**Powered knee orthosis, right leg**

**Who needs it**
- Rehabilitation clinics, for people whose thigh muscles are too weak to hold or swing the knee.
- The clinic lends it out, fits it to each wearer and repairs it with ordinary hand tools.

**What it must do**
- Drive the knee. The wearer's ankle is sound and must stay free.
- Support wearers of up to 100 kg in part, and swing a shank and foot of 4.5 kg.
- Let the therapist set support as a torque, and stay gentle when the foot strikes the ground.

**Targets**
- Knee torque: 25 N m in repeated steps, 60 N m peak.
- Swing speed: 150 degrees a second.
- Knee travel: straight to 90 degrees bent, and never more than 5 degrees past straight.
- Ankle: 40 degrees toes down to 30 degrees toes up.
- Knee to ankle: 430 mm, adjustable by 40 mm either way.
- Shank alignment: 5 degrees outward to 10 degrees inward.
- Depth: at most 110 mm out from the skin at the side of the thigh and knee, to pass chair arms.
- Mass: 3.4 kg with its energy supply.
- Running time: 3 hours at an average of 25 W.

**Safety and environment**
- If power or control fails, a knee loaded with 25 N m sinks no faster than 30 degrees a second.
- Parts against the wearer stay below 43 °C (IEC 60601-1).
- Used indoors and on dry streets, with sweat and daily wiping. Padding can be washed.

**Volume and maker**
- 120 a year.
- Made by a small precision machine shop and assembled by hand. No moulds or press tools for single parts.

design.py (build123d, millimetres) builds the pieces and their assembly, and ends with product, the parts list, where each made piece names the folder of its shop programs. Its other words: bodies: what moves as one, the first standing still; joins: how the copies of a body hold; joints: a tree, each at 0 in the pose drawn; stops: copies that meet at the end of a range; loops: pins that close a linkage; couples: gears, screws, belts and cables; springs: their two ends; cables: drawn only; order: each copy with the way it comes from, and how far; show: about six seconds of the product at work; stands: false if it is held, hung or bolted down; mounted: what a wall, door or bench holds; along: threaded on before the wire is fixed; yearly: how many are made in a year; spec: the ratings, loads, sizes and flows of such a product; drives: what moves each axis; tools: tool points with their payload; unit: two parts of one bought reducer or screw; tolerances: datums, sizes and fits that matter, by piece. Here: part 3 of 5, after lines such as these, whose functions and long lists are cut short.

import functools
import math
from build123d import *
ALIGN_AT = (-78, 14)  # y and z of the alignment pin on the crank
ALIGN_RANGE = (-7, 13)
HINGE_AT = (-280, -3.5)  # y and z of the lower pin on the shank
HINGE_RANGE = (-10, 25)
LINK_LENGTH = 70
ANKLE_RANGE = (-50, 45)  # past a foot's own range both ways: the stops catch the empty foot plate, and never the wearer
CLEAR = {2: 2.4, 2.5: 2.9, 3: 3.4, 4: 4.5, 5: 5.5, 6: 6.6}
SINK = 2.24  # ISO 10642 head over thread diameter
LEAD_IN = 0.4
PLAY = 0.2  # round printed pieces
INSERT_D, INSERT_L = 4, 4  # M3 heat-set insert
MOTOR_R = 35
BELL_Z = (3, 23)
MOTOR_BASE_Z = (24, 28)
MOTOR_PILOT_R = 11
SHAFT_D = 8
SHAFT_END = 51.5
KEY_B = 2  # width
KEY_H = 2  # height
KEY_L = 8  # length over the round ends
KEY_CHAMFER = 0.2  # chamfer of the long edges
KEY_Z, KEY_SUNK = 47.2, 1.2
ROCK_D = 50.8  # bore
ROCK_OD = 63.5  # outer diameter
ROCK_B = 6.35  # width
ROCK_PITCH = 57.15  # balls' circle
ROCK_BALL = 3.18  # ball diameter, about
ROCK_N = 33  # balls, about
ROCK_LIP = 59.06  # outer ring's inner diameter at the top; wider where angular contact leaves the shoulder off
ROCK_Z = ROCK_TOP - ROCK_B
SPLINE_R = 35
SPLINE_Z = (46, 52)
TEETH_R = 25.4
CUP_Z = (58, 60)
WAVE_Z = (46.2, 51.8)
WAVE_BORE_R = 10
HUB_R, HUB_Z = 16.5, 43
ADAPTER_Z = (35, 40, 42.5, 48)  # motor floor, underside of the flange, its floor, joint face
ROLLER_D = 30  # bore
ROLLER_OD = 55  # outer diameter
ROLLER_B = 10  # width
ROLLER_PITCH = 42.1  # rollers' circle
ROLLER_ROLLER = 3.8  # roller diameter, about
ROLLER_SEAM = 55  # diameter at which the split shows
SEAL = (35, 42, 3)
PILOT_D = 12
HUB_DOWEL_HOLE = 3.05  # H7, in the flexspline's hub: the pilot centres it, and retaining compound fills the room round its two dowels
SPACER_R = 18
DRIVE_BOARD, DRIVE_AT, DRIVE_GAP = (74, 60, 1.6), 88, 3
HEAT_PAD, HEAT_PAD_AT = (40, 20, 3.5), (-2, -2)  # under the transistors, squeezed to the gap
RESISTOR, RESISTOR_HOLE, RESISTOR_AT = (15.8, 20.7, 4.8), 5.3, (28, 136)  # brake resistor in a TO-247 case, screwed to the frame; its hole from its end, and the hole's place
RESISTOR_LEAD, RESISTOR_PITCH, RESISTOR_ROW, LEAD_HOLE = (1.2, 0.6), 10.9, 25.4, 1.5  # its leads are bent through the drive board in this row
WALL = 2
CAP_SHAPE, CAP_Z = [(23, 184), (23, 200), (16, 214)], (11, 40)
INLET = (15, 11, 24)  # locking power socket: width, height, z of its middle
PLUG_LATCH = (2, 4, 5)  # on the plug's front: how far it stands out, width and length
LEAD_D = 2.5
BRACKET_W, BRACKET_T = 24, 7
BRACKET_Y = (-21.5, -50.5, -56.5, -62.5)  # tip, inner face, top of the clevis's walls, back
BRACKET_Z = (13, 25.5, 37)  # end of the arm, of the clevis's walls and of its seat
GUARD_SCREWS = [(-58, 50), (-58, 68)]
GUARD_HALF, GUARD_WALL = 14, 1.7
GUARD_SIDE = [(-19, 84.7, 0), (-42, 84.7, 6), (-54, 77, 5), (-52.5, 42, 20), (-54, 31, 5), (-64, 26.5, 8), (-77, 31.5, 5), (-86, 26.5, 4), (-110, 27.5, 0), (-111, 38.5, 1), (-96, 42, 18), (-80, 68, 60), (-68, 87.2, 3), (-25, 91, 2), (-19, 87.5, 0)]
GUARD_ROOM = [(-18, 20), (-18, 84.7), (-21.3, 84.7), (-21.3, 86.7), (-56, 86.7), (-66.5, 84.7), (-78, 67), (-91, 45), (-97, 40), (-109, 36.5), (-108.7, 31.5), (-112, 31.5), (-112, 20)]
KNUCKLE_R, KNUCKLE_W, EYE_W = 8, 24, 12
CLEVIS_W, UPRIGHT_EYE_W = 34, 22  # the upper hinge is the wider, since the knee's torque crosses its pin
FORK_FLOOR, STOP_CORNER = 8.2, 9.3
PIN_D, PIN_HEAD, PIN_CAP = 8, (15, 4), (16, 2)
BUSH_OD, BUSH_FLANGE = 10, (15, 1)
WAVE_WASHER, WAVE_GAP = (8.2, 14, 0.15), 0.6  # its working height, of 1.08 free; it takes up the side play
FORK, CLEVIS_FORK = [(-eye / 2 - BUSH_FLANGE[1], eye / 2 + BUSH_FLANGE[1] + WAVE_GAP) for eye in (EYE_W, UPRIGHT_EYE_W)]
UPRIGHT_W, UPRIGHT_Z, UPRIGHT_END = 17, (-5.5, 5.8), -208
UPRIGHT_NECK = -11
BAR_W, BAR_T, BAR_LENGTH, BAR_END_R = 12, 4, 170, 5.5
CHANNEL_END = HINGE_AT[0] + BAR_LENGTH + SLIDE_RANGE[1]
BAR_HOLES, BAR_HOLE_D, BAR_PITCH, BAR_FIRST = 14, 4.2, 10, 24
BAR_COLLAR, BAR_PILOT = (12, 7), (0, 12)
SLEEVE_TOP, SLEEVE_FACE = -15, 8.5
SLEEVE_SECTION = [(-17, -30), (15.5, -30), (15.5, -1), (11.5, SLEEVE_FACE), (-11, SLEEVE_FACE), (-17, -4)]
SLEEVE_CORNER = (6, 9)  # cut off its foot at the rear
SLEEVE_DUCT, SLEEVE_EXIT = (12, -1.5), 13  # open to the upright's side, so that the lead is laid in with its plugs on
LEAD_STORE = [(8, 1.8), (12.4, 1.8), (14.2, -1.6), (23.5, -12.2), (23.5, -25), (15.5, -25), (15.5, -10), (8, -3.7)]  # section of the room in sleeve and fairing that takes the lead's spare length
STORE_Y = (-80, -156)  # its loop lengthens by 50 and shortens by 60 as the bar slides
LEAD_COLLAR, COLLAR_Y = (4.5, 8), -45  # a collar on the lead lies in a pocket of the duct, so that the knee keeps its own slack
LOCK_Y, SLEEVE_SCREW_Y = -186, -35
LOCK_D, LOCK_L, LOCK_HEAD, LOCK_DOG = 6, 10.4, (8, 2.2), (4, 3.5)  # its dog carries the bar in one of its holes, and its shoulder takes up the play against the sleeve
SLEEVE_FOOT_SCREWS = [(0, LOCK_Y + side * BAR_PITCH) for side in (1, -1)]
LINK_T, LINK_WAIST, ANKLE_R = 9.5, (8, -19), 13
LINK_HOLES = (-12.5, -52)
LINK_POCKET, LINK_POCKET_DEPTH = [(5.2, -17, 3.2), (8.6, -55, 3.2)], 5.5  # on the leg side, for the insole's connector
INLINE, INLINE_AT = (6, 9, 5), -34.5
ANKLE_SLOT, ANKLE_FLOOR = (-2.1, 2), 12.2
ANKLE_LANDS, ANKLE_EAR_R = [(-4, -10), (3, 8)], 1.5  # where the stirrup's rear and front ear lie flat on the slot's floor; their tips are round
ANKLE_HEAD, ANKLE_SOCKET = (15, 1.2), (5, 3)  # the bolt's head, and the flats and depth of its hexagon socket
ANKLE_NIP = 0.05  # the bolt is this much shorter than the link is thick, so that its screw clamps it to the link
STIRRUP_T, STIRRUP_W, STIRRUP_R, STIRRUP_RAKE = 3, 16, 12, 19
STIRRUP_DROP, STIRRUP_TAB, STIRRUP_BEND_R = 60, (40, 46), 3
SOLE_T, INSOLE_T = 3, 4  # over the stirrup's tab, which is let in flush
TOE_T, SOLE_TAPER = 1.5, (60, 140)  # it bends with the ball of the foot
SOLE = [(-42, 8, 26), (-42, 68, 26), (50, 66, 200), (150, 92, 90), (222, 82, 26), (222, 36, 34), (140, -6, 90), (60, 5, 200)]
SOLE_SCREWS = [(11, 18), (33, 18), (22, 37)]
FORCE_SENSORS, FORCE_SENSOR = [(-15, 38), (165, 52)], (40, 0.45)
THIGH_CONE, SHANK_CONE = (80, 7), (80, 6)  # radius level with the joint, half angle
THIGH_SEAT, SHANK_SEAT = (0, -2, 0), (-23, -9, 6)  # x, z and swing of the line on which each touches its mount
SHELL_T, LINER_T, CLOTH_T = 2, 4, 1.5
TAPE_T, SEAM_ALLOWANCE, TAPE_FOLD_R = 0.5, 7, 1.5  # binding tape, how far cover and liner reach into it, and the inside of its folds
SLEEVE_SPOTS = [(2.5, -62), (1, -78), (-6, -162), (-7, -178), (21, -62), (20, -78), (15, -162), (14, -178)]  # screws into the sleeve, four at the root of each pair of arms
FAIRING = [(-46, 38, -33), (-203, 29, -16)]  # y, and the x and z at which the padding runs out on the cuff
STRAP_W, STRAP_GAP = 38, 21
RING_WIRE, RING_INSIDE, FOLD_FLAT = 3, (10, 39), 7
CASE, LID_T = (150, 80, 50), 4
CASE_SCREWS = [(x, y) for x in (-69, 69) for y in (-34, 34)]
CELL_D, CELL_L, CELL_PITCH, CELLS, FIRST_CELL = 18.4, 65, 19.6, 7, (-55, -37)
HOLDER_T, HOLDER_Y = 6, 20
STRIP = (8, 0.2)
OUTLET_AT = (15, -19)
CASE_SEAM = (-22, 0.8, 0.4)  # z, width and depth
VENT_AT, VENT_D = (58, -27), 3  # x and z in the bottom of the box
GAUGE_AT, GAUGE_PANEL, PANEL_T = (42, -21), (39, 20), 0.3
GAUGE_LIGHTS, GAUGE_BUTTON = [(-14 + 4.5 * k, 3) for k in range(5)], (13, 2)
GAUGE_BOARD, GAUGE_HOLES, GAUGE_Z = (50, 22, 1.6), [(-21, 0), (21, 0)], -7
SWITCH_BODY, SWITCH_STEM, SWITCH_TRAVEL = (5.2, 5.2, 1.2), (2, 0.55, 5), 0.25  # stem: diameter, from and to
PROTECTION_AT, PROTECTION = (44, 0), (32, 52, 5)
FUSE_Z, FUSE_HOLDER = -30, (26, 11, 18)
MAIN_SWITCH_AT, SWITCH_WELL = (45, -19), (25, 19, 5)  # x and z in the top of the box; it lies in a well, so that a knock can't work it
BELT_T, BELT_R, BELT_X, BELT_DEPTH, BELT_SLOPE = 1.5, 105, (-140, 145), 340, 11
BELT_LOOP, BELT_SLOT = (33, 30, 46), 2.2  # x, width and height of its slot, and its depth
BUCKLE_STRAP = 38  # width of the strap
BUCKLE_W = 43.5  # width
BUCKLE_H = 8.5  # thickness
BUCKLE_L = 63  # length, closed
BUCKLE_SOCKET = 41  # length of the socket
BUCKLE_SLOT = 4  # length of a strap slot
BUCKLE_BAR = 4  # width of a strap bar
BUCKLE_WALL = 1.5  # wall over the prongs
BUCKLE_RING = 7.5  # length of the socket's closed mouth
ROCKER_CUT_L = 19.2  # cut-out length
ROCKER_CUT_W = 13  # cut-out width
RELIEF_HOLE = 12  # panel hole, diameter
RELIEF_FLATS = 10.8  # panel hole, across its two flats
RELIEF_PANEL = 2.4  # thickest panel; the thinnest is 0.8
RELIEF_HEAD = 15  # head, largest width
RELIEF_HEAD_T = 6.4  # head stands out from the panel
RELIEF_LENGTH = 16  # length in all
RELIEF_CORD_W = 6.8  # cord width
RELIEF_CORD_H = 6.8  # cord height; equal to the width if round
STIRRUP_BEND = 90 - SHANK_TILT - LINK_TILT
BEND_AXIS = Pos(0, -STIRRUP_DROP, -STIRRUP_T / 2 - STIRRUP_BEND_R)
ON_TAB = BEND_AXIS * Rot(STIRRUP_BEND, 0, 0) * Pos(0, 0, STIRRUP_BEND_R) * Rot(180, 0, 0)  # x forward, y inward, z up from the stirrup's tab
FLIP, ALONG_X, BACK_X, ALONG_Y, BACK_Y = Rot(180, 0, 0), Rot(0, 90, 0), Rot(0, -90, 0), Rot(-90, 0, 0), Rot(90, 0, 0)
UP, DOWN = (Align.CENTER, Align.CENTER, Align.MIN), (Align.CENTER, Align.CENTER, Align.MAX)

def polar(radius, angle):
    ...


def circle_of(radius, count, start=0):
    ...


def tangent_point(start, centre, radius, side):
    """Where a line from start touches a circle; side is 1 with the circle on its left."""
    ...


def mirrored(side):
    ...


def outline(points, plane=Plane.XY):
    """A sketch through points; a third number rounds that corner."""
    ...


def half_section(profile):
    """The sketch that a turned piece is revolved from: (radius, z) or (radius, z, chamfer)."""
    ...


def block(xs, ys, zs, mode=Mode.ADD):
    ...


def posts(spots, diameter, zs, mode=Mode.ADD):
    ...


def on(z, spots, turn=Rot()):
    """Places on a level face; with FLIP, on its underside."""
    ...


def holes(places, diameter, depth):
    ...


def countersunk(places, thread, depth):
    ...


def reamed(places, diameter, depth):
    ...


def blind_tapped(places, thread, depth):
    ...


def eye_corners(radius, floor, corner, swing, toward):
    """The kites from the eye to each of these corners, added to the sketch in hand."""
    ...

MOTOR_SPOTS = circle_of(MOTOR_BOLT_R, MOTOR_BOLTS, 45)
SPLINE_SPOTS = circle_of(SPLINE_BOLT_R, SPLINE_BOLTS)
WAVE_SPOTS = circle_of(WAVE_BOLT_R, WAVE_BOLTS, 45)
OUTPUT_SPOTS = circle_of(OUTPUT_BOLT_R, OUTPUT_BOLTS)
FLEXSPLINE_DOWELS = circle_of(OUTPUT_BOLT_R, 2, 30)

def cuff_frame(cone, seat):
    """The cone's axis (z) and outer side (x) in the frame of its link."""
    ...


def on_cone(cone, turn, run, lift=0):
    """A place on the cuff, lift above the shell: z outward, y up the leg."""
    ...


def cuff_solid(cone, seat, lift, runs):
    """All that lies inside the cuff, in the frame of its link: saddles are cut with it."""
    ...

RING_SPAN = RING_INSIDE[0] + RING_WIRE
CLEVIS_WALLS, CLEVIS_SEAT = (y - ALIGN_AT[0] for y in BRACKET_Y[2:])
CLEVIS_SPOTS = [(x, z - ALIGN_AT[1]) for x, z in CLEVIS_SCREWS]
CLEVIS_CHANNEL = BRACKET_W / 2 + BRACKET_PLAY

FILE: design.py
def make_clevis():
    """About its pin. The bracket lies in a channel, whose walls take the twist of the offset shank off the screws."""
    end, step, tail = (z - ALIGN_AT[1] for z in BRACKET_Z)
    with BuildPart() as clevis:
        with BuildSketch(Plane.YZ):
            add(outline([polar(KNUCKLE_R, -70), (CLEVIS_SEAT, end, 6.5), (CLEVIS_WALLS, end), (CLEVIS_WALLS, step), (FORK_FLOOR, step), polar(KNUCKLE_R, 110)]))
            Circle(KNUCKLE_R)
        extrude(amount=CLEVIS_W / 2, both=True)
        block((-BRACKET_W / 2, BRACKET_W / 2), (FORK_FLOOR, CLEVIS_SEAT), (step, tail))
        mouth = [(CLEVIS_CHANNEL, CLEVIS_SEAT), (CLEVIS_CHANNEL, CLEVIS_WALLS - LEAD_IN), (CLEVIS_CHANNEL + LEAD_IN, CLEVIS_WALLS)]
        extrude(outline(mirrored(mouth)), amount=tail, both=True, mode=Mode.SUBTRACT)
        block(CLEVIS_FORK, (-KNUCKLE_R, FORK_FLOOR), (-20, 20), Mode.SUBTRACT)
        reamed([Pos(CLEVIS_W / 2, 0, 0) * ALONG_X], PIN_D, CLEVIS_W)
        holes([Pos(x, CLEVIS_SEAT, z) * ALONG_Y for x, z in CLEVIS_SPOTS], 4, CLEVIS_SEAT)
    return clevis.part


def make_crank_guard():
    inner = GUARD_HALF - GUARD_WALL
    with BuildPart() as guard:
        extrude(outline(GUARD_SIDE, Plane.YZ), amount=GUARD_HALF, both=True)
        extrude(outline(GUARD_ROOM, Plane.YZ), amount=inner, both=True, mode=Mode.SUBTRACT)
        with BuildSketch(Plane.XY.offset(GUARD_SIDE[0][1] - 1)):  # round tip, clear of the lobe
            with Locations((0, GUARD_SIDE[0][0] - 18)):
                Rectangle(40, 40, align=(Align.CENTER, Align.MIN))
                Circle(18, mode=Mode.SUBTRACT)
                Rectangle(40, 10, align=(Align.CENTER, Align.MIN), mode=Mode.SUBTRACT)
        extrude(amount=10, mode=Mode.SUBTRACT)
        for side in (-1, 1):  # pads that bear on the bracket
            block((side * inner, side * (BRACKET_W / 2 + 0.1 * (side > 0))), (BRACKET_Y[3], GUARD_SCREWS[0][0] + 3.5), (GUARD_SCREWS[0][1] - 4, GUARD_SCREWS[1][1] + 4))
        countersunk([Pos(-GUARD_HALF, y, z) * BACK_X for y, z in GUARD_SCREWS], 3, 4)
    return guard.part


HINGE_PIN, ALIGNMENT_PIN = [[(0, -PIN_HEAD[1]), (PIN_HEAD[0] / 2, -PIN_HEAD[1], 0.8), (PIN_HEAD[0] / 2, 0, 0.3), (PIN_D / 2 - 0.015, 0), (PIN_D / 2 - 0.015, length, LEAD_IN), (0, length)] for length in (KNUCKLE_W, CLEVIS_W)]
PIN_CAP_SECTION = [(0, 0), (PIN_CAP[0] / 2, 0), (PIN_CAP[0] / 2, PIN_CAP[1], LEAD_IN), (0, PIN_CAP[1])]
PIN_THREAD = 7


def headed_pin(profile):
    with BuildPart() as pin:
        revolve(half_section(profile), Axis.Z)
        blind_tapped([Pos(0, 0, profile[-1][1])], 3, PIN_THREAD)
    return pin.part


def make_hinge_pin():
    return headed_pin(HINGE_PIN)


def make_alignment_pin():
    return headed_pin(ALIGNMENT_PIN)


def make_pin_cap():
    with BuildPart() as cap:
        revolve(half_section(PIN_CAP_SECTION), Axis.Z)
        countersunk([Pos(0, 0, PIN_CAP[1])], 3, PIN_CAP[1])
    return cap.part


CHANNEL_W, CHANNEL_TOP_Z = BAR_W + 0.1, HINGE_AT[1] + BAR_T / 2 + 0.05
NECK_R = (UPRIGHT_EYE_W - UPRIGHT_W) / 2


def make_upright():
    """About the alignment pin."""
    with BuildPart() as upright:
        with BuildSketch(Plane.YZ) as side:
            Circle(KNUCKLE_R)
            add(outline([(0, UPRIGHT_Z[0]), (0, UPRIGHT_Z[1]), (UPRIGHT_END, UPRIGHT_Z[1]), (UPRIGHT_END, UPRIGHT_Z[0])]))
            fillet([v for v in side.vertices() if -KNUCKLE_R < v.X < -1], 5.5)
            eye_corners(KNUCKLE_R, FORK_FLOOR, STOP_CORNER, [-a for a in reversed(ALIGN_RANGE)], 0)
        extrude(amount=UPRIGHT_EYE_W / 2, both=True)
        for side in (-1, 1):
            shank, air = side * UPRIGHT_W / 2, side * UPRIGHT_EYE_W
            extrude(outline([(shank, UPRIGHT_NECK, NECK_R), (air, UPRIGHT_NECK), (air, UPRIGHT_END), (shank, UPRIGHT_END)]), amount=KNUCKLE_R, both=True, mode=Mode.SUBTRACT)
        reamed([turn * Pos(0, 0, UPRIGHT_EYE_W / 2) for turn in (ALONG_X, BACK_X)], BUSH_OD, UPRIGHT_EYE_W / 2)
        with BuildSketch(Plane.XY.offset(CHANNEL_TOP_Z)):
            with Locations((0, CHANNEL_END)):
                RectangleRounded(CHANNEL_W, -UPRIGHT_END, BAR_END_R, align=(Align.CENTER, Align.MAX))
        extrude(amount=-2 * BAR_T, mode=Mode.SUBTRACT)
        holes(on(UPRIGHT_Z[1], [(0, SLEEVE_SCREW_Y), *SLEEVE_FOOT_SCREWS]), 4, 20)
        holes(on(UPRIGHT_Z[1], [(0, LOCK_Y)]), LOCK_D, 20)
    return upright.part


BAR_SPOTS = [(0, BAR_FIRST + BAR_PITCH * k) for k in range(BAR_HOLES)]


def make_perforated_bar():
    """About the lower pin."""
    with BuildPart() as bar:
        with BuildSketch(Plane.YZ) as side:
            Circle(KNUCKLE_R)
            half = [(0, BAR_COLLAR[1] / 2), (BAR_COLLAR[0] - 2, BAR_COLLAR[1] / 2), (BAR_COLLAR[0] + 1.5, BAR_T / 2, 3.2), (BAR_LENGTH, BAR_T / 2)]
            add(outline([*half, *[(p[0], -p[1], *p[2:]) for p in reversed(half)]]))
            fillet([v for v in side.vertices() if 5 < v.X < KNUCKLE_R], 3.2)
            eye_corners(KNUCKLE_R, FORK_FLOOR, STOP_CORNER, HINGE_RANGE, 180)
        extrude(amount=BAR_W / 2, both=True)
        fillet(bar.edges().filter_by(Axis.Z).group_by(Axis.Y)[-1], BAR_END_R)
        reamed([Pos(EYE_W / 2, 0, 0) * ALONG_X, Pos(-EYE_W / 2, 0, 0) * BACK_X], BUSH_OD, EYE_W / 2)
        holes(on(BAR_T / 2, BAR_SPOTS), BAR_HOLE_D, BAR_T)
        holes(on(KNUCKLE_R, [BAR_PILOT]), 2, 2 * KNUCKLE_R)
    return bar.part


def lead_store():
    with BuildPart() as room:
        extrude(outline(LEAD_STORE, Plane.XZ.offset(-STORE_Y[0])), amount=STORE_Y[0] - STORE_Y[1], dir=(0, -1, 0))
    return room.part


def make_shank_sleeve():
    wall = SLEEVE_FACE - UPRIGHT_Z[1]
    with BuildPart() as sleeve:
        section = [(x, z, 1.5 * (z > -10)) for x, z in SLEEVE_SECTION]
        extrude(outline(section, Plane.XZ.offset(-SLEEVE_TOP)), amount=SLEEVE_TOP - UPRIGHT_END, dir=(0, -1, 0))
        add(cuff_solid(SHANK_CONE, SHANK_SEAT, 0, (-240, 20)), mode=Mode.SUBTRACT)
        add(cuff_solid(SHANK_CONE, SHANK_SEAT, CLOTH_T + TAPE_T, (-26, 20)), mode=Mode.SUBTRACT)  # room for the binding
        block((-UPRIGHT_W / 2 - PLAY, UPRIGHT_W / 2 + PLAY), (UPRIGHT_END, 0), (UPRIGHT_Z[0] - PLAY, UPRIGHT_Z[1]), Mode.SUBTRACT)
        (x, z), half = SLEEVE_DUCT, (LEAD_D + 1) / 2
        holes([Pos(x, 0, z) * ALONG_Y], 2 * half, -UPRIGHT_END)
        block((0, x), (UPRIGHT_END, 0), (z - half, z + half), Mode.SUBTRACT)
        block((x, 2 * x), (SLEEVE_TOP - SLEEVE_EXIT, 0), (z - half, z + half), Mode.SUBTRACT)
        add(lead_store(), mode=Mode.SUBTRACT)
        with BuildSketch(Plane.XZ.offset(-COLLAR_Y)):
            with Locations((x / 2, z)):
                SlotCenterToCenter(x, LEAD_COLLAR[0] + PLAY)
        extrude(amount=LEAD_COLLAR[1] / 2 + PLAY, both=True, mode=Mode.SUBTRACT)
        rear = SLEEVE_SECTION[0][0]
        extrude(outline([(rear, UPRIGHT_END), (rear + SLEEVE_CORNER[0], UPRIGHT_END), (rear, UPRIGHT_END + SLEEVE_CORNER[1])]), amount=30, both=True, mode=Mode.SUBTRACT)
        holes(on(SLEEVE_FACE, [(0, SLEEVE_SCREW_Y)]), CLEAR[4], wall)
        holes(on(SLEEVE_FACE, [(0, LOCK_Y)]), CLEAR[LOCK_D], wall)
        countersunk(on(SLEEVE_FACE, SLEEVE_FOOT_SCREWS), 4, wall)
        for turn, run in SLEEVE_SPOTS:
            holes([cuff_frame(SHANK_CONE, SHANK_SEAT) * on_cone(SHANK_CONE, turn, run, -1) * FLIP], INSERT_D, INSERT_L + 2.6)
    return sleeve.part

def make_cuff_fairing():
    edge = (SLEEVE_SECTION[2][0], SLEEVE_SECTION[2][1] - 0.5)
    with BuildPart() as fairing:
        loft([outline([edge, (edge[0], z - 3), (x, z - 3), (x, z + 3)], Plane.XZ.offset(-y)) for y, x, z in FAIRING], ruled=True)
        add(cuff_solid(SHANK_CONE, SHANK_SEAT, CLOTH_T, (-240, 20)), mode=Mode.SUBTRACT)
        add(lead_store(), mode=Mode.SUBTRACT)
    return fairing.part


ANKLE_SPOT = (0, -LINK_LENGTH)
LINK_BLEND = 5.5


def make_ankle_link():
    """About the lower pin."""
    waist, lean = LINK_WAIST, 6
    touch = Vector(polar(ANKLE_R, lean)) + Vector(ANKLE_SPOT)
    with BuildPart() as link:
        with BuildSketch(Plane.YZ) as side:
            Circle(KNUCKLE_R)
            Rectangle(LINK_LENGTH + 2 * ANKLE_R, LINK_T, align=(Align.MAX, Align.CENTER))
            fillet([v for v in side.vertices() if -KNUCKLE_R < v.X < -1], LINK_BLEND)
        extrude(amount=ANKLE_R + 1, both=True)
        with BuildSketch():
            add(outline(mirrored([(KNUCKLE_W / 2, 10), (KNUCKLE_W / 2, -10, 4), (*waist, 12), (touch.X, touch.Y)])))
            with Locations(ANKLE_SPOT):
                Circle(ANKLE_R)
        extrude(amount=KNUCKLE_R, both=True, mode=Mode.INTERSECT)
        block(FORK, (-FORK_FLOOR, KNUCKLE_R), (-KNUCKLE_R, KNUCKLE_R), Mode.SUBTRACT)
        block((-20, 20), (-LINK_LENGTH - ANKLE_R, ANKLE_FLOOR - LINK_LENGTH), ANKLE_SLOT, Mode.SUBTRACT)
        reamed([Pos(-KNUCKLE_W / 2, 0, 0) * BACK_X], PIN_D, KNUCKLE_W)
        holes(on(LINK_T / 2, [ANKLE_SPOT]), PIN_D, LINK_T)
        holes(on(LINK_T / 2, [ANKLE_SPOT]), ANKLE_HEAD[0] + PLAY, ANKLE_HEAD[1])
        holes(on(LINK_T / 2, [(0, y) for y in LINK_HOLES]), 2, LINK_T)
        extrude(outline(mirrored(LINK_POCKET), Plane.XY.offset(-LINK_T / 2)), amount=LINK_POCKET_DEPTH, dir=(0, 0, 1), mode=Mode.SUBTRACT)
    return link.part


ANKLE_BOLT_R = PIN_D / 2 - 0.035  # the bush closes by 0.04 as it is pressed in
ANKLE_BOLT_END, ANKLE_SOCKET_FLOOR = ANKLE_NIP - LINK_T / 2, LINK_T / 2 - ANKLE_SOCKET[1]
ANKLE_BOLT = [(2.5, ANKLE_BOLT_END), (ANKLE_BOLT_R, ANKLE_BOLT_END, 0.3), (ANKLE_BOLT_R, LINK_T / 2 - ANKLE_HEAD[1]), (ANKLE_HEAD[0] / 2, LINK_T / 2 - ANKLE_HEAD[1]), (ANKLE_HEAD[0] / 2, LINK_T / 2, 0.3), (2.5, LINK_T / 2)]
ANKLE_BUSH = [(PIN_D / 2, -STIRRUP_T / 2, 0.2), (BUSH_OD / 2 + 0.025, -STIRRUP_T / 2, 0.3), (BUSH_OD / 2 + 0.025, STIRRUP_T / 2, 0.3), (PIN_D / 2, STIRRUP_T / 2, 0.2)]


def make_ankle_bolt():
    with BuildPart() as bolt:
        revolve(half_section(ANKLE_BOLT), Axis.Z)
        with BuildSketch(Plane.XY.offset(ANKLE_SOCKET_FLOOR)):  # for a 5 mm hexagon key, ISO 2936
            RegularPolygon(ANKLE_SOCKET[0] / 2 + 0.03, 6, major_radius=False)
        extrude(amount=ANKLE_SOCKET[1], mode=Mode.SUBTRACT)
    return bolt.part


def make_ankle_bush():
    with BuildPart() as bush:
        revolve(half_section(ANKLE_BUSH), Axis.Z)
    return bush.part


STIRRUP_X = round(STIRRUP_DROP * math.tan(math.radians(STIRRUP_RAKE)) + 1)  # middle of the tab
TAB_X = (STIRRUP_X - STIRRUP_TAB[0] / 2, STIRRUP_X + STIRRUP_TAB[0] / 2)


def stirrup_ear(land, swing):
    """An ear of the eye, whose land meets the floor of the link's slot when the foot has turned by swing."""
    root, tip = [(x, ANKLE_FLOOR) for x in land]
    side = math.copysign(1, swing)
    corners = [(0, 0), tangent_point(root, (0, 0), STIRRUP_R, side), root, (*tip, ANKLE_EAR_R), tangent_point(tip, (0, 0), STIRRUP_R, -side)]
    return Rot(0, 0, -swing) * outline(corners[::-int(side)])


def stirrup_arm():
    rake, half = Vector(polar(1, STIRRUP_RAKE - 90)), Vector(polar(STIRRUP_W / 2, STIRRUP_RAKE))
    flare = STIRRUP_DROP - 22
    with BuildSketch() as arm:
        add(outline([tuple(-half)[:2], (*tuple(rake * flare - half)[:2], 15), (TAB_X[0], 8 - STIRRUP_DROP, 6), (TAB_X[0], -STIRRUP_DROP), (TAB_X[1], -STIRRUP_DROP), (TAB_X[1], 8 - STIRRUP_DROP, 6), (*tuple(rake * flare + half)[:2], 15), tuple(half)[:2]]))
        Circle(STIRRUP_R)
        for land, swing in zip(ANKLE_LANDS, ANKLE_RANGE):
            add(stirrup_ear(land, swing))
    return arm.sketch


def stirrup_tab(grow=0):
    return outline([(TAB_X[0] - grow, 0), (TAB_X[1] + grow, 0), (TAB_X[1] + grow, STIRRUP_TAB[1] + grow, 12), (TAB_X[0] - grow, STIRRUP_TAB[1] + grow, 12)])


def make_stirrup():
    with BuildPart() as stirrup:
        extrude(stirrup_arm(), amount=STIRRUP_T / 2, both=True)
        revolve(stirrup.faces().sort_by(Axis.Y)[0], Axis(BEND_AXIS.position, (1, 0, 0)), STIRRUP_BEND)
        extrude(ON_TAB * stirrup_tab(), amount=STIRRUP_T, dir=-ON_TAB.z_axis.direction)
        holes([Pos(0, 0, STIRRUP_T / 2)], BUSH_OD, STIRRUP_T)
        holes([ON_TAB * place for place in on(0, SOLE_SCREWS)], 4, STIRRUP_T)
    return stirrup.part


def make_foot_plate():
    """Flat on both faces under the heel; thin from the ball of the foot on."""
    heel, toe = SOLE[0][0], max(x for x, _, _ in SOLE)
    with BuildPart() as plate:
        extrude(outline(SOLE, Plane.XY.offset(-STIRRUP_T)), amount=STIRRUP_T + SOLE_T, dir=(0, 0, 1))
        side = [(heel, SOLE_T), (heel, -STIRRUP_T), (SOLE_TAPER[0], -STIRRUP_T), (SOLE_TAPER[1], SOLE_T - TOE_T), (toe, SOLE_T - TOE_T), (toe, SOLE_T)]
        extrude(outline(side, Plane.XZ), amount=toe, both=True, mode=Mode.INTERSECT)
        extrude(stirrup_tab(PLAY), amount=STIRRUP_T, dir=(0, 0, -1), mode=Mode.SUBTRACT)
        countersunk(on(SOLE_T, SOLE_SCREWS), 4, SOLE_T)
    return plate.part


INSOLE_WAY = [(FORCE_SENSORS[0][0] + 20, 27.5), (40, 27.5), (70, 27.5), (FORCE_SENSORS[1][0] - 20, 44)]
LEAD_EXIT = 46


def make_insole():
    with BuildPart() as insole:
        with BuildSketch():
            add(outline(SOLE))
            with BuildLine() as way:  # channel for the sensors' leads
                Polyline(*INSOLE_WAY)
                fillet(way.vertices().sort_by(Axis.X)[2], 20)
            SlotArc(way.wire(), 4, mode=Mode.SUBTRACT)
            with Locations((LEAD_EXIT, INSOLE_WAY[0][1])):
                Rectangle(12, 40, align=(Align.CENTER, Align.MAX), mode=Mode.SUBTRACT)
        extrude(amount=INSOLE_T)
    return insole.part


# ---------------------------------------------------------------- battery box, about the middle of its outer face

CELL_SPOTS = [(FIRST_CELL[0] + k * CELL_PITCH / 2, FIRST_CELL[1] + k % 2 * CELL_PITCH * math.sin(math.radians(60))) for k in range(CELLS)]  # x and z
HOLDER_X = (CELL_SPOTS[0][0] - 10.5, CELL_SPOTS[-1][0] + 10.5)
HOLDER_Z = (WALL - CASE[2], CELL_SPOTS[1][1] + 11)
GAUGE_SPOTS = [(GAUGE_AT[0] + x, GAUGE_AT[1] + y) for x, y in GAUGE_HOLES]
LIGHT_SPOTS = [(GAUGE_AT[0] + x, GAUGE_AT[1] + y) for x, y in GAUGE_LIGHTS]
BUTTON_SPOT = (GAUGE_AT[0] + GAUGE_BUTTON[0], GAUGE_AT[1] + GAUGE_BUTTON[1])
LIGHT_D, BUTTON_D, BUTTON_PLAY, LID_BOSS = 2.2, 6.5, 0.4, -12
MAIN_SWITCH_FACE = Pos(MAIN_SWITCH_AT[0], CASE[1] / 2 - SWITCH_WELL[2], MAIN_SWITCH_AT[1]) * ALONG_Y
OUTLET_FACE = Pos(OUTLET_AT[0], -CASE[1] / 2, OUTLET_AT[1]) * BACK_Y


def make_battery_case():
    width, height, depth = CASE
    loop_x, loop_w, loop_h = BELT_LOOP
    with BuildPart() as case:
        with BuildSketch(Plane.XY.offset(-depth)):
            RectangleRounded(width, height, 3)
        extrude(amount=depth - LID_T)
        chamfer(case.edges().group_by(Axis.Z)[0], 1.2)
        with BuildSketch(Plane.XY.offset(CASE_SEAM[0])):
            Rectangle(width, height)
            RectangleRounded(width - 2 * CASE_SEAM[2], height - 2 * CASE_SEAM[2], 3 - CASE_SEAM[2], mode=Mode.SUBTRACT)
        extrude(amount=CASE_SEAM[1] / 2, both=True, mode=Mode.SUBTRACT)
        with BuildSketch(Plane.XY.offset(WALL - depth)):
            RectangleRounded(width - 2 * WALL, height - 2 * WALL, 1.5)
        extrude(amount=depth, mode=Mode.SUBTRACT)
        posts(CASE_SCREWS, 9, (WALL - depth, LID_BOSS))
        holes(on(-depth, CASE_SCREWS, FLIP), 6.4, depth + LID_BOSS - WALL)
        holes(on(LID_BOSS, CASE_SCREWS), CLEAR[3], WALL)
        for y in (-HOLDER_Y, HOLDER_Y):  # seats for the cell holders
            for rim, mode in ((1.7, Mode.ADD), (PLAY, Mode.SUBTRACT)):
                block((HOLDER_X[0] - rim, HOLDER_X[1] + rim), (y - HOLDER_T / 2 - rim, y + HOLDER_T / 2 + rim), (WALL - depth, WALL - depth + 1.5), mode)
        block((loop_x - loop_w / 2, loop_x + loop_w / 2), (-loop_h / 2 - 3, loop_h / 2 + 3), (-depth - BELT_SLOT - 2.5, -depth))
        block((loop_x - loop_w / 2, loop_x + loop_w / 2), (-loop_h / 2, loop_h / 2), (-depth - BELT_SLOT, -depth), Mode.SUBTRACT)
        with BuildSketch(OUTLET_FACE):
            Circle(RELIEF_HOLE / 2)
            Rectangle(RELIEF_HOLE, RELIEF_FLATS, mode=Mode.INTERSECT)
        extrude(amount=-WALL, mode=Mode.SUBTRACT)
        for grow, mode in ((WALL, Mode.ADD), (0, Mode.SUBTRACT)):  # well for the main switch
            with BuildSketch(Plane(MAIN_SWITCH_FACE).offset(-grow)):
                RectangleRounded(SWITCH_WELL[0] + 2 * grow, SWITCH_WELL[1] + 2 * grow, 2 + grow)
            extrude(amount=SWITCH_WELL[2] + grow, mode=mode)
        with BuildSketch(MAIN_SWITCH_FACE):
            Rectangle(ROCKER_CUT_L + PLAY, ROCKER_CUT_W + PLAY)
        extrude(amount=-WALL, mode=Mode.SUBTRACT)
        holes([Pos(VENT_AT[0], -height / 2, VENT_AT[1]) * BACK_Y], VENT_D, WALL)
    return case.part


def make_battery_lid():
    width, height, _ = CASE
    with BuildPart() as lid:
        with BuildSketch():
            RectangleRounded(width, height, 3)
        extrude(amount=-LID_T)
        chamfer(lid.edges().group_by(Axis.Z)[-1], 1.5)
        with BuildSketch(Plane.XY.offset(-LID_T)):  # lip
            RectangleRounded(width - 2 * WALL - 2 * PLAY, height - 2 * WALL - 2 * PLAY, 1.5)
        extrude(amount=-2)
        with BuildSketch(Plane.XY.offset(-WALL)):
            RectangleRounded(width - 3 * WALL - 1, height - 3 * WALL - 1, 1.5)
        extrude(amount=-LID_T, mode=Mode.SUBTRACT)
        posts(CASE_SCREWS, 7.4, (LID_BOSS, -WALL))
        holes(on(LID_BOSS, CASE_SCREWS, FLIP), INSERT_D, INSERT_L + 3)
        for y in (-HOLDER_Y, HOLDER_Y):  # ribs that hold the cells down
            block((HOLDER_X[0], HOLDER_X[1] - 13), (y - 1, y + 1), (HOLDER_Z[1], -WALL))
        posts(GAUGE_SPOTS, 5, (GAUGE_Z, -WALL))
        holes(on(GAUGE_Z, GAUGE_SPOTS, FLIP), 1.6, 5.7)
        with BuildSketch():
            with Locations(GAUGE_AT):
                RectangleRounded(GAUGE_PANEL[0] + 2 * PLAY, GAUGE_PANEL[1] + 2 * PLAY, 1.2)
        extrude(amount=-PANEL_T, mode=Mode.SUBTRACT)
        holes(on(0, LIGHT_SPOTS), LIGHT_D + 0.1, WALL)
        holes(on(0, [BUTTON_SPOT]), BUTTON_D + 2 * BUTTON_PLAY, WALL)
    return lid.part


def make_gauge_panel():
    with BuildPart() as panel:
        with BuildSketch():
            RectangleRounded(*GAUGE_PANEL, 1)
            with Locations(*GAUGE_LIGHTS):
                Circle(LIGHT_D / 2 + 0.1, mode=Mode.SUBTRACT)
            with Locations(GAUGE_BUTTON):
                Circle(BUTTON_D / 2 + BUTTON_PLAY, mode=Mode.SUBTRACT)
        extrude(amount=PANEL_T)
    return panel.part


def make_test_button():
    with BuildPart() as button:
        posts([(0, 0)], BUTTON_D, (-WALL - 2, 0.8))
        chamfer(button.edges().sort_by(Axis.Z)[-1], 0.4)
        posts([(0, 0)], SWITCH_STEM[0] + 0.1, (GAUGE_Z, GAUGE_Z + SWITCH_STEM[2]), Mode.SUBTRACT)
    return button.part


def make_cell_holder():
    with BuildPart() as holder:
        with BuildSketch():
            (x0, x1), (z0, z1) = HOLDER_X, HOLDER_Z
            add(outline([(x0, z0), (x1, z0), (x1, FIRST_CELL[1] + 4, 3), (x1 - 13, z1, 6), (x0 + 13, z1, 6), (x0, FIRST_CELL[1] + 4, 3)]))
            with Locations(*CELL_SPOTS):
                Circle(CELL_D / 2 + PLAY, mode=Mode.SUBTRACT)
        extrude(amount=HOLDER_T / 2, both=True)
    return holder.part


BELT_GAP = BUCKLE_L - 0.4


def belt_path(inset):
    back, front = BELT_X[0] + inset, BELT_X[1] - inset
    return outline([(back, -inset, BELT_R - inset), (front, -inset, BELT_R - inset), (front, inset - BELT_DEPTH, BELT_R - inset), (back, inset - BELT_DEPTH, BELT_R - inset)], Plane.XZ)


def make_waist_belt():
    with BuildPart() as belt:
        extrude(belt_path(0), amount=STRAP_W / 2, both=True)
        extrude(belt_path(BELT_T), amount=STRAP_W / 2, both=True, mode=Mode.SUBTRACT)
        block((0, 2 * BELT_X[1]), (-STRAP_W, STRAP_W), ((-BELT_DEPTH - BELT_GAP) / 2, (-BELT_DEPTH + BELT_GAP) / 2), Mode.SUBTRACT)
    return belt.part


# ---------------------------------------------------------------- standard parts

SOCKET_HEADS = {"ISO4762": {2: (3.8, 2), 3: (5.5, 3), 4: (7, 4)}, "ISO7380": {2.5: (4.7, 1.4), 3: (5.7, 1.65), 4: (7.6, 2.2), 5: (9.5, 2.75)}, "TAPPING": {2.2: (4.2, 1.83)}}


@functools.cache
def screw(code):
    kind, size = code.split()
    d, length = (float(n) for n in size.lstrip("M").split("x"))
    head, height = SOCKET_HEADS[kind][d] if kind in SOCKET_HEADS else (d, 0)
    top = {"ISO4762": [(d / 2, 0), (head / 2, 0), (head / 2, height, d / 10)],
           "ISO7380": [(d / 2, 0), (head / 2, 0), (head / 2, 0.15 * height), (0.38 * head, 0.65 * height), (0.2 * head, height)],
           "TAPPING": [(d / 2, 0), (head / 2, 0), (head / 2, height, 0.7)],
           "ISO10642": [(d / 2, (1 - SINK) * d / 2), (SINK * d / 2, 0)]}[kind]
    with BuildPart() as body:
        revolve(half_section([(0, -length), (d / 2, -length, d / 10), *top, (0, height)]), Axis.Z)
        with BuildSketch(Plane.XY.offset(height)):
            RegularPolygon(d * (0.4 if kind == "ISO4762" else 0.26), 6, major_radius=False)
        extrude(amount=-0.4 * d, mode=Mode.SUBTRACT)
    return body.part


@functools.cache
def ring(bore, outside, height):
    """Washers, shims, spacers, bushes and inserts; with no bore, dowels and magnets."""
    with BuildPart() as body:
        revolve(half_section([(bore / 2, 0), (outside / 2, 0, min(0.2, height / 4)), (outside / 2, height, min(0.2, height / 4)), (bore / 2, height)]), Axis.Z)
    return body.part


@functools.cache
def rivet(grip):
    with BuildPart() as body:
        head = [(1.5, 0), (2.6, 0), (2.1, 1), (1.1, 1.6), (0, 1.8)]
        revolve(half_section([*[(r, -grip - z) for r, z in reversed(head)], *head]), Axis.Z)
    return body.part


@functools.cache
def make_insert():
    with BuildPart() as insert:
        Cylinder(INSERT_D / 2, INSERT_L, align=DOWN)
        holes([Pos()], 3, INSERT_L)
    return insert.part


def make_lock_screw():
    (head, height), (dog, reach) = LOCK_HEAD, LOCK_DOG
    with BuildPart() as lock:
        revolve(half_section([(0, -LOCK_L - reach), (dog / 2, -LOCK_L - reach, 0.5), (dog / 2, -LOCK_L), (LOCK_D / 2, -LOCK_L), (LOCK_D / 2, 0), (head / 2, 0), (head / 2, height, 1.2), (0, height)]), Axis.Z)
        with BuildSketch(Plane.XY.offset(height)):
            RegularPolygon(1.5, 6, major_radius=False)
        extrude(amount=-2.5, mode=Mode.SUBTRACT)
    return lock.part


def flanged_bush(length):
    flange, t = BUSH_FLANGE
    with BuildPart() as bush:
        revolve(half_section([(PIN_D / 2, t), (PIN_D / 2, t - length), (BUSH_OD / 2, t - length, 0.3), (BUSH_OD / 2, 0), (flange / 2, 0), (flange / 2, t)]), Axis.Z)
    return bush.part


def make_wave_washer():
    wave = (WAVE_GAP - WAVE_WASHER[2]) / 2
    rims = [Edge.make_spline([(*polar(d / 2, a), wave + polar(wave, 3 * a)[0]) for a in range(0, 360, 10)], periodic=True) for d in WAVE_WASHER[:2]]
    with BuildPart() as washer:
        extrude(Face.make_surface_from_curves(*rims), amount=WAVE_WASHER[2], dir=(0, 0, 1))
    return washer.part


@functools.cache
def make_strap_ring():
    """About the bar that the strap is folded round."""
    with BuildPart() as loop:
        with BuildLine() as middle:
            half = (RING_INSIDE[1] + RING_WIRE) / 2
            FilletPolyline((0, -half), (RING_SPAN, -half), (RING_SPAN, half), (0, half), close=True, radius=RING_WIRE / 2 + 1)
        with BuildSketch(middle.wire() ^ 0):
            Circle(RING_WIRE / 2)
        sweep(path=middle.wire())
    return loop.part


def make_o_ring():
    with BuildPart() as seal:
        Torus(SPLINE_R + 0.5, 0.5)
    return seal.part


def make_shaft_seal():
    inner, outer, width = SEAL[0] / 2, SEAL[1] / 2, SEAL[2]
    with BuildPart() as seal:
        revolve(half_section([(outer, 0, 0.3), (outer, width), (inner + 0.6, width), (inner - 0.15, 0.8), (inner + 0.5, 0), (inner + 1.4, 0), (inner + 1.4, width - 1), (outer - 1, width - 1), (outer - 1, 0)]), Axis.Z)
    return seal.part


def make_shaft_key():
    with BuildPart() as key:
        with BuildSketch():
            SlotOverall(KEY_L, KEY_B)
        extrude(amount=KEY_H)
        chamfer(key.faces().sort_by(Axis.Z)[0].edges() + key.faces().sort_by(Axis.Z)[-1].edges(), KEY_CHAMFER)
    return key.part


def make_roller_outer_ring():
    p, h, c = ROLLER_PITCH / 2, ROLLER_ROLLER * 0.707, ROLLER_B / 2
    with BuildPart() as ring:
        with BuildSketch(Plane.XZ):
            with BuildLine():  # the V is the rollers' track
                Polyline((p + 0.25, 0), (ROLLER_OD / 2, 0), (ROLLER_OD / 2, ROLLER_B), (p + 0.25, ROLLER_B), (p + 0.25, c + h), (p + 0.25 + h, c), (p + 0.25, c - h), close=True)
            make_face()
        revolve(axis=Axis.Z)
        chamfer(ring.edges().filter_by(GeomType.CIRCLE).group_by(SortBy.RADIUS)[-1], ROLLER_B * 0.05)
        with BuildSketch(Plane.XZ):  # the seam, if this is the split ring
            with Locations((ROLLER_SEAM / 2, c)):
                Rectangle(0.8, ROLLER_B * 0.04)
        revolve(axis=Axis.Z, mode=Mode.SUBTRACT)
    return ring.part


def make_roller_inner_ring():
    p, h, c = ROLLER_PITCH / 2, ROLLER_ROLLER * 0.707, ROLLER_B / 2
    with BuildPart() as ring:
        with BuildSketch(Plane.XZ):
            with BuildLine():
                Polyline((ROLLER_D / 2, 0), (p - 0.25, 0), (p - 0.25, c - h), (p, c - h), (p + h, c), (p, c + h), (p - 0.25, c + h), (p - 0.25, ROLLER_B), (ROLLER_D / 2, ROLLER_B), close=True)
            make_face()
        revolve(axis=Axis.Z)
        chamfer(ring.edges().filter_by(GeomType.CIRCLE).group_by(SortBy.RADIUS)[0], ROLLER_B * 0.05)
        with BuildSketch(Plane.XZ):  # the seam, if this is the split ring
            with Locations((ROLLER_SEAM / 2, c)):
                Rectangle(0.8, ROLLER_B * 0.04)
        revolve(axis=Axis.Z, mode=Mode.SUBTRACT)
    return ring.part


def rock_ring(bore, outer, lip):  # a ring with the balls' groove; lip is the diameter next to the balls at the top
    with BuildPart() as ring:
        with BuildSketch(Plane.XZ):
            with Locations(((bore + outer) / 4, ROCK_B / 2)):
                Rectangle((outer - bore) / 2, ROCK_B)
            chamfer(vertices(), ROCK_B * 0.04)
            with Locations((ROCK_PITCH / 2, ROCK_B / 2)):
                Circle(ROCK_BALL * 0.52, mode=Mode.SUBTRACT)
                Rectangle(lip - ROCK_PITCH, ROCK_B / 2, align=(Align.CENTER, Align.MIN), mode=Mode.SUBTRACT)
        revolve(axis=Axis.Z)
    return ring.part


def make_rock_outer_ring():
    return rock_ring(ROCK_PITCH + ROCK_BALL * 0.6, ROCK_OD, ROCK_LIP)


def make_rock_inner_ring():
    return rock_ring(ROCK_D, ROCK_PITCH - ROCK_BALL * 0.6, ROCK_PITCH + ROCK_BALL * 0.6)


def make_rock_balls():
    with BuildPart() as balls:
        with BuildSketch(Plane.XZ):  # the cage, open towards the bottom
            with Locations((ROCK_PITCH / 2, ROCK_B / 2 + ROCK_BALL * 0.2)):
                Rectangle(ROCK_BALL * 0.35, ROCK_BALL * 0.8)
        revolve(axis=Axis.Z)
        with Locations((0, 0, ROCK_B / 2)):
            with PolarLocations(ROCK_PITCH / 2, ROCK_N):
                Sphere(ROCK_BALL / 2)
    return balls.part


def make_relief_bushing():
    tail, corner = RELIEF_LENGTH - RELIEF_HEAD_T, min(RELIEF_CORD_W, RELIEF_CORD_H) / 2 - 0.01
    with BuildPart() as bushing:
        Cylinder(RELIEF_HOLE / 2 - 0.1, RELIEF_PANEL + 0.1, align=(Align.CENTER, Align.CENTER, Align.MAX))
        with Locations((0, 0, -tail)):
            Cone(RELIEF_HOLE / 2 - 0.9, RELIEF_HOLE / 2 + 0.5, tail - RELIEF_PANEL - 0.1, align=(Align.CENTER, Align.CENTER, Align.MIN))  # snaps behind the panel
        Box(2 * RELIEF_HOLE, RELIEF_FLATS - 0.2, 2 * RELIEF_LENGTH, mode=Mode.INTERSECT)
        with BuildSketch():
            Circle(RELIEF_HEAD / 2)
            Rectangle(RELIEF_HEAD, RELIEF_FLATS + 2.4, mode=Mode.INTERSECT)
        extrude(amount=RELIEF_HEAD_T)
        fillet(bushing.faces().sort_by(Axis.Z)[-1].edges(), 0.8)
        with BuildSketch(Plane.XY.offset(-tail)):
            RectangleRounded(RELIEF_CORD_W, RELIEF_CORD_H, corner)
        extrude(amount=RELIEF_LENGTH, mode=Mode.SUBTRACT)
        for y, z in ((0.5, -tail), (-0.5, -0.35 * tail), (0.5, 0.4 * RELIEF_HEAD_T)):
            with BuildSketch(Plane.XY.offset(z)):
                with Locations((0, y)):
                    RectangleRounded(RELIEF_CORD_W, RELIEF_CORD_H, corner)
            extrude(amount=0.4 * tail, mode=Mode.SUBTRACT)  # what stays between are the ridges that bend and grip the cord
        with Locations((0, 0, -tail)):
            Box(2 * RELIEF_HOLE, 0.3, tail, align=(Align.CENTER, Align.CENTER, Align.MIN), mode=Mode.SUBTRACT)  # split between the halves
        with Locations((0, 0, 0)):
            Box(RELIEF_HEAD, 0.3, RELIEF_HEAD_T, align=(Align.MAX, Align.CENTER, Align.MIN), mode=Mode.SUBTRACT)  # the other side of the head is the hinge
    return bushing.part


def make_buckle_socket():
    deep = BUCKLE_SOCKET - 1.6 * BUCKLE_BAR - BUCKLE_SLOT  # the pocket for the prongs
    with BuildPart() as socket:
        with BuildSketch():
            with Locations((-BUCKLE_SOCKET / 2, 0)):
                RectangleRounded(BUCKLE_SOCKET, BUCKLE_W, 0.1 * BUCKLE_W)
            for side in (-1, 1):  # bays where fingers reach the prongs
                with Locations((-BUCKLE_RING - 0.45 * (deep - BUCKLE_RING), side * BUCKLE_W * 0.62)):
                    Ellipse(0.42 * (deep - BUCKLE_RING), 0.27 * BUCKLE_W, mode=Mode.SUBTRACT)
        extrude(amount=BUCKLE_H)
        with BuildSketch(Plane.XZ):  # side view: thinner towards the strap
            Polygon((0, 0), (0, BUCKLE_H), (-deep * 0.7, BUCKLE_H), (-BUCKLE_SOCKET, 0.72 * BUCKLE_H), (-BUCKLE_SOCKET, 0.28 * BUCKLE_H), (-deep * 0.7, 0), align=None)
        extrude(amount=BUCKLE_W, both=True, mode=Mode.INTERSECT)
        fillet(socket.faces().sort_by(Axis.Z)[-1].edges() + socket.faces().sort_by(Axis.Z)[0].edges(), 0.06 * BUCKLE_H)
        with Locations((-deep / 2, 0, BUCKLE_H / 2)):
            Box(deep, 0.84 * BUCKLE_W, BUCKLE_H - 2 * BUCKLE_WALL, mode=Mode.SUBTRACT)
        with Locations((-BUCKLE_RING - 0.43 * (deep - BUCKLE_RING), 0, BUCKLE_H / 2)):  # the windows at the sides
            Box(0.86 * (deep - BUCKLE_RING), BUCKLE_W + 1, BUCKLE_H - 2 * BUCKLE_WALL, mode=Mode.SUBTRACT)
        with Locations((-BUCKLE_SOCKET + BUCKLE_BAR + BUCKLE_SLOT / 2, 0)):
            Box(BUCKLE_SLOT, BUCKLE_STRAP + 1, 3 * BUCKLE_H, mode=Mode.SUBTRACT)
    return socket.part

def make_buckle_plug():
    tip, base = BUCKLE_SOCKET - 1.6 * BUCKLE_BAR - BUCKLE_SLOT - 1, BUCKLE_L - BUCKLE_SOCKET
    arm, thick = 0.42 * BUCKLE_W - 0.2, 0.09 * BUCKLE_W
    with BuildPart() as plug:
        with BuildSketch(Plane.XY.offset(BUCKLE_WALL + 0.2)):
            for side in (-1, 1):  # prongs, each with a shoulder behind the socket's mouth
                with BuildLine():
                    Polyline((1, side * (arm - thick)), (1, side * arm), (-BUCKLE_RING - 0.2, side * arm), (-BUCKLE_RING - 0.2, side * BUCKLE_W / 2))
                    Spline((-BUCKLE_RING - 0.2, side * BUCKLE_W / 2), (-0.5 * (BUCKLE_RING + tip), side * 0.47 * BUCKLE_W), (-tip, side * 0.24 * BUCKLE_W))
                    Polyline((-tip, side * 0.24 * BUCKLE_W), (-tip, side * 0.17 * BUCKLE_W), (-0.5 * (BUCKLE_RING + tip), side * (arm - thick)), (1, side * (arm - thick)))
                make_face()
            with Locations((1 - tip * 0.42, 0)):
                Rectangle(tip * 0.84, 0.12 * BUCKLE_W)  # the guide between them
        extrude(amount=BUCKLE_H - 2 * BUCKLE_WALL - 0.4)
        with BuildSketch(Plane.XZ):  # side view of the half that stays outside
            Polygon((0.1, 0), (0.1, BUCKLE_H), (0.2 * base, BUCKLE_H), (base, 0.7 * BUCKLE_H), (base, 0.3 * BUCKLE_H), (0.2 * base, 0), align=None)
        extrude(amount=BUCKLE_W / 2, both=True)
        fillet(plug.edges().group_by(Axis.X)[-1].filter_by(Axis.Z), 0.1 * BUCKLE_W)
        with Locations(*[(base - BUCKLE_BAR - BUCKLE_SLOT / 2 - k * (BUCKLE_BAR + BUCKLE_SLOT), 0) for k in (0, 1)]):
            Box(BUCKLE_SLOT, BUCKLE_STRAP + 1, 3 * BUCKLE_H, mode=Mode.SUBTRACT)
    return plug.part


# ---------------------------------------------------------------- bought units

STATOR_R, STATOR_Z, STATOR_TEETH, HALL_TAB = 28, (9, 20), 18, 125
END_THREAD = 8
KEY_PLACE = Pos(SHAFT_D / 2 - KEY_SUNK, 0, KEY_Z) * ALONG_X


def make_motor_stator():
    with BuildPart() as stator:
        revolve(half_section([(5.03, STATOR_Z[0] - 2), (13, STATOR_Z[0] - 2), (13, MOTOR_BASE_Z[0]), (MOTOR_R, MOTOR_BASE_Z[0]), (MOTOR_R, MOTOR_BASE_Z[1], 0.5), (27, MOTOR_BASE_Z[1]), (27, ROCK_Z),
                              (MOTOR_PILOT_R - 0.01, ROCK_Z), (MOTOR_PILOT_R - 0.01, ADAPTER_Z[0] - 1, LEAD_IN), (5.03, ADAPTER_Z[0] - 1)]), Axis.Z)
        with Locations((0, 0, sum(STATOR_Z) / 2)):
            with PolarLocations(19, STATOR_TEETH):  # wound teeth and their shoes
                Box(14, 3.8, STATOR_Z[1] - STATOR_Z[0] + 3)
            with PolarLocations(STATOR_R - 1.5, STATOR_TEETH):
                Box(2.4, 7.6, STATOR_Z[1] - STATOR_Z[0])
        with Locations(Rot(0, 0, HALL_TAB) * Pos(MOTOR_R, 0, MOTOR_BASE_Z[0])):  # where the leads leave
            Box(7, 10, 4, align=UP)
        holes(on(ROCK_Z, MOTOR_SPOTS), 4, ROCK_Z - MOTOR_BASE_Z[0])
    return stator.part


def make_motor_rotor():
    with BuildPart() as rotor:
        revolve(half_section([(0, BELL_Z[0]), (MOTOR_R, BELL_Z[0], 1), (MOTOR_R, BELL_Z[1]), (STATOR_R + 0.5, BELL_Z[1]), (STATOR_R + 0.5, BELL_Z[0] + 3), (5, BELL_Z[0] + 3), (5, HUB_Z),
                              (SHAFT_D / 2 - 0.005, HUB_Z), (SHAFT_D / 2 - 0.005, SHAFT_END, 0.2), (0, SHAFT_END)]), Axis.Z)
        holes(on(BELL_Z[0] + 3, circle_of(19, 6)), 9, 3)
        with BuildSketch(KEY_PLACE):
            SlotOverall(KEY_L, KEY_B)
        extrude(amount=KEY_H, mode=Mode.SUBTRACT)
        holes([Pos(0, 0, SHAFT_END)], 3, END_THREAD)
    return rotor.part


def make_circular_spline():
    with BuildPart() as spline:
        revolve(half_section([(TEETH_R, SPLINE_Z[0], 0.3), (SPLINE_R - 0.01, SPLINE_Z[0], 0.3), (SPLINE_R - 0.01, SPLINE_Z[1], 0.3), (TEETH_R, SPLINE_Z[1], 0.3)]), Axis.Z)
        holes(on(SPLINE_Z[1], SPLINE_SPOTS), CLEAR[3], 10)
    return spline.part


def make_flexspline():
    outer, inner = TEETH_R - 0.05, TEETH_R - 0.85
    with BuildPart() as cup:
        revolve(half_section([(inner, SPLINE_Z[0]), (outer, SPLINE_Z[0]), (outer, CUP_Z[1] - 0.6, 0.4), (SPACER_R, CUP_Z[1] - 0.6), (SPACER_R, CUP_Z[1]), (PILOT_D / 2, CUP_Z[1]), (PILOT_D / 2, CUP_Z[0]),
                              (SPACER_R - 2, CUP_Z[0]), (SPACER_R, CUP_Z[0] + 0.6), (inner, CUP_Z[0] + 0.6)]), Axis.Z)
        holes(on(CUP_Z[1], OUTPUT_SPOTS), CLEAR[4], 3)
        holes(on(CUP_Z[1], FLEXSPLINE_DOWELS), HUB_DOWEL_HOLE, 3)
    return cup.part


def make_wave_generator():
    with BuildPart() as generator:
        with BuildSketch(Plane.XY.offset(WAVE_Z[0])):
            Ellipse(TEETH_R - 0.9, TEETH_R - 1.4)
            Circle(WAVE_BORE_R, mode=Mode.SUBTRACT)
        extrude(amount=WAVE_Z[1] - WAVE_Z[0])
        holes(on(WAVE_Z[1], WAVE_SPOTS), 3, 10)
    return generator.part


def make_thermal_pad():
    with BuildPart() as pad:
        Box(*HEAT_PAD, align=DOWN)
    return pad.part


def make_brake_resistor():
    """About its screw, on the face that it is cooled by."""
    (width, length, height), (wide, thick) = RESISTOR, RESISTOR_LEAD
    bend, tip = DRIVE_AT + RESISTOR_ROW - RESISTOR_AT[1], DRIVE_GAP + DRIVE_BOARD[2] + 1.2
    with BuildPart() as resistor:
        block((-width / 2, width / 2), (RESISTOR_HOLE - length, RESISTOR_HOLE), (0, height))
        holes([Pos(0, 0, height)], CLEAR[3], height)
        for x in (-RESISTOR_PITCH / 2, RESISTOR_PITCH / 2):
            block((x - wide / 2, x + wide / 2), (bend, RESISTOR_HOLE - length), ((height - thick) / 2, (height + thick) / 2))
            block((x - wide / 2, x + wide / 2), (bend - thick / 2, bend + thick / 2), ((height - thick) / 2, tip))
    return resistor.part


SIGNAL_PITCH, SIGNAL_SOCKET, SIGNAL_TOP = 1.25, (4.25, 4.05), 7.3  # JST GH, upright
POWER_WIDTH, POWER_SOCKET, POWER_PLUG = {2: 10.2, 3: 12}, (12, 5.2), 10  # XT30 and MR30, lying


def plug_half(poles):
    return (SIGNAL_PITCH * poles + 0.4) / 2


def signal_socket(poles):
    half = plug_half(poles)
    with BuildPart() as socket:
        Box(SIGNAL_PITCH * poles + 3.25, *SIGNAL_SOCKET, align=UP)
        block((-half, half), (-1.3, 1.3), (1, SIGNAL_SOCKET[1]), Mode.SUBTRACT)
        block((-1, 1), (0, 3), (2, SIGNAL_SOCKET[1]), Mode.SUBTRACT)
    return socket.part


def signal_plug(poles):
    half = plug_half(poles)
    with BuildPart() as plug:
        block((-half, half), (-1.3, 1.3), (1, SIGNAL_TOP))
        block((-0.9, 0.9), (0, 2.4), (2.1, SIGNAL_TOP - 1))  # key and latch
    return plug.part


def make_inline_socket():
    width, length, height = INLINE
    with BuildPart() as socket:
        block((-width / 2, width / 2), (-length, 0), (-height, 0))
        block((1 - width / 2, width / 2 - 1), (-length / 2, 0), (1 - height, -1), Mode.SUBTRACT)
    return socket.part


def make_inline_plug():
    width, length, height = INLINE
    with BuildPart() as plug:
        block((-width / 2, width / 2), (0, length), (0.5 - height, -0.5))
        block((1 - width / 2, width / 2 - 1), (-length / 2, 0), (1 - height, -1))
    return plug.part


def power_section(poles, inset, y):
    half, height = POWER_WIDTH[poles] / 2 - inset, POWER_SOCKET[1] - inset
    return outline([(-half, inset), (half, inset, 1.8 - inset), (half, height, 1.8 - inset), (-half, height)], Plane.XZ.offset(-y))


def board_socket(poles):
    with BuildPart() as socket:
        extrude(power_section(poles, 0, -POWER_SOCKET[0] / 2), amount=POWER_SOCKET[0], dir=(0, 1, 0))
        extrude(power_section(poles, 0.6, 0), amount=POWER_SOCKET[0], dir=(0, 1, 0), mode=Mode.SUBTRACT)
    return socket.part


def board_plug(poles):
    with BuildPart() as plug:
        extrude(power_section(poles, 0.6, 0), amount=POWER_SOCKET[0] / 2, dir=(0, 1, 0))
        extrude(power_section(poles, 0, POWER_SOCKET[0] / 2), amount=POWER_PLUG, dir=(0, 1, 0))
    return plug.part


INLET_FACE, INLET_DEPTH, INLET_PLUG = Pos(0, CAP_SHAPE[-1][1], INLET[2]) * ALONG_Y, 14, 7


def make_inlet_socket():
    width, height, _ = INLET
    with BuildPart() as socket:
        Box(width, height, INLET_DEPTH, align=DOWN)
        Box(width + 2, height + 2, 0.8, align=UP)
        barbs = [(width / 2, -WALL - 5), (width / 2 + 0.6, -WALL - 0.5), (width / 2 + 0.6, -WALL)]
        extrude(outline(mirrored(barbs), Plane.XZ), amount=2.5, both=True)
        with BuildSketch(Plane.XY.offset(0.8)):
            RectangleRounded(width - 3, height - 3, 2)
        extrude(amount=-10, mode=Mode.SUBTRACT)
    return socket.part


def make_inlet_plug():
    width, height, _ = INLET
    with BuildPart() as plug:
        with BuildSketch(Plane.XY.offset(0.8)):
            RectangleRounded(width - 3, height - 3, 2)
        extrude(amount=-10)
        with Locations((0, 0, 0.8)):
            Cone(5, 4.2, INLET_PLUG, align=UP)
        block((0, 5 + PLUG_LATCH[0]), (-PLUG_LATCH[1] / 2, PLUG_LATCH[1] / 2), (0.8, 0.8 + PLUG_LATCH[2]))
    return plug.part


def make_force_sensor():
    with BuildPart() as sensor:
        with BuildSketch():
            RectangleRounded(FORCE_SENSOR[0], FORCE_SENSOR[0], 3)
        extrude(amount=FORCE_SENSOR[1])
    return sensor.part


@functools.cache
def make_cell():
    with BuildPart() as cell:
        revolve(half_section([(0, 0), (CELL_D / 2, 0, 0.4), (CELL_D / 2, CELL_L - 1.2, 0.4), (3.3, CELL_L - 1.2), (3.3, CELL_L), (0, CELL_L)]), Axis.Z)
    return cell.part


def cell_strip(reach):
    with BuildPart() as strip:
        with BuildSketch():
            with Locations((reach / 2, 0)):
                RectangleRounded(reach + STRIP[0], STRIP[0], 1)
        extrude(amount=STRIP[1])
    return strip.part


def make_protection_board():
    width, length, height = PROTECTION
    with BuildPart() as board:
        Box(width, length, 1.6, align=UP)
        Box(width - 6, length - 20, height, align=UP)
    return board.part


def make_fuse_holder():
    with BuildPart() as holder:
        Box(*FUSE_HOLDER, align=(Align.CENTER, Align.MAX, Align.CENTER))
        fillet(holder.edges().filter_by(Axis.Y), 2)
    return holder.part


def make_test_switch():
    with BuildPart() as switch:
        Box(*SWITCH_BODY, align=UP)
        posts([(0, 0)], SWITCH_STEM[0] + 0.08, (SWITCH_STEM[1], SWITCH_BODY[2]), Mode.SUBTRACT)
        posts([(0, 0)], SWITCH_STEM[0] + 1.1, (SWITCH_STEM[1] - SWITCH_TRAVEL, SWITCH_STEM[1] + 0.25), Mode.SUBTRACT)
    return switch.part


def make_test_switch_stem():
    with BuildPart() as stem:
        posts([(0, 0)], SWITCH_STEM[0], SWITCH_STEM[1:])
        posts([(0, 0)], SWITCH_STEM[0] + 1, (SWITCH_STEM[1], SWITCH_STEM[1] + 0.25))
    return stem.part
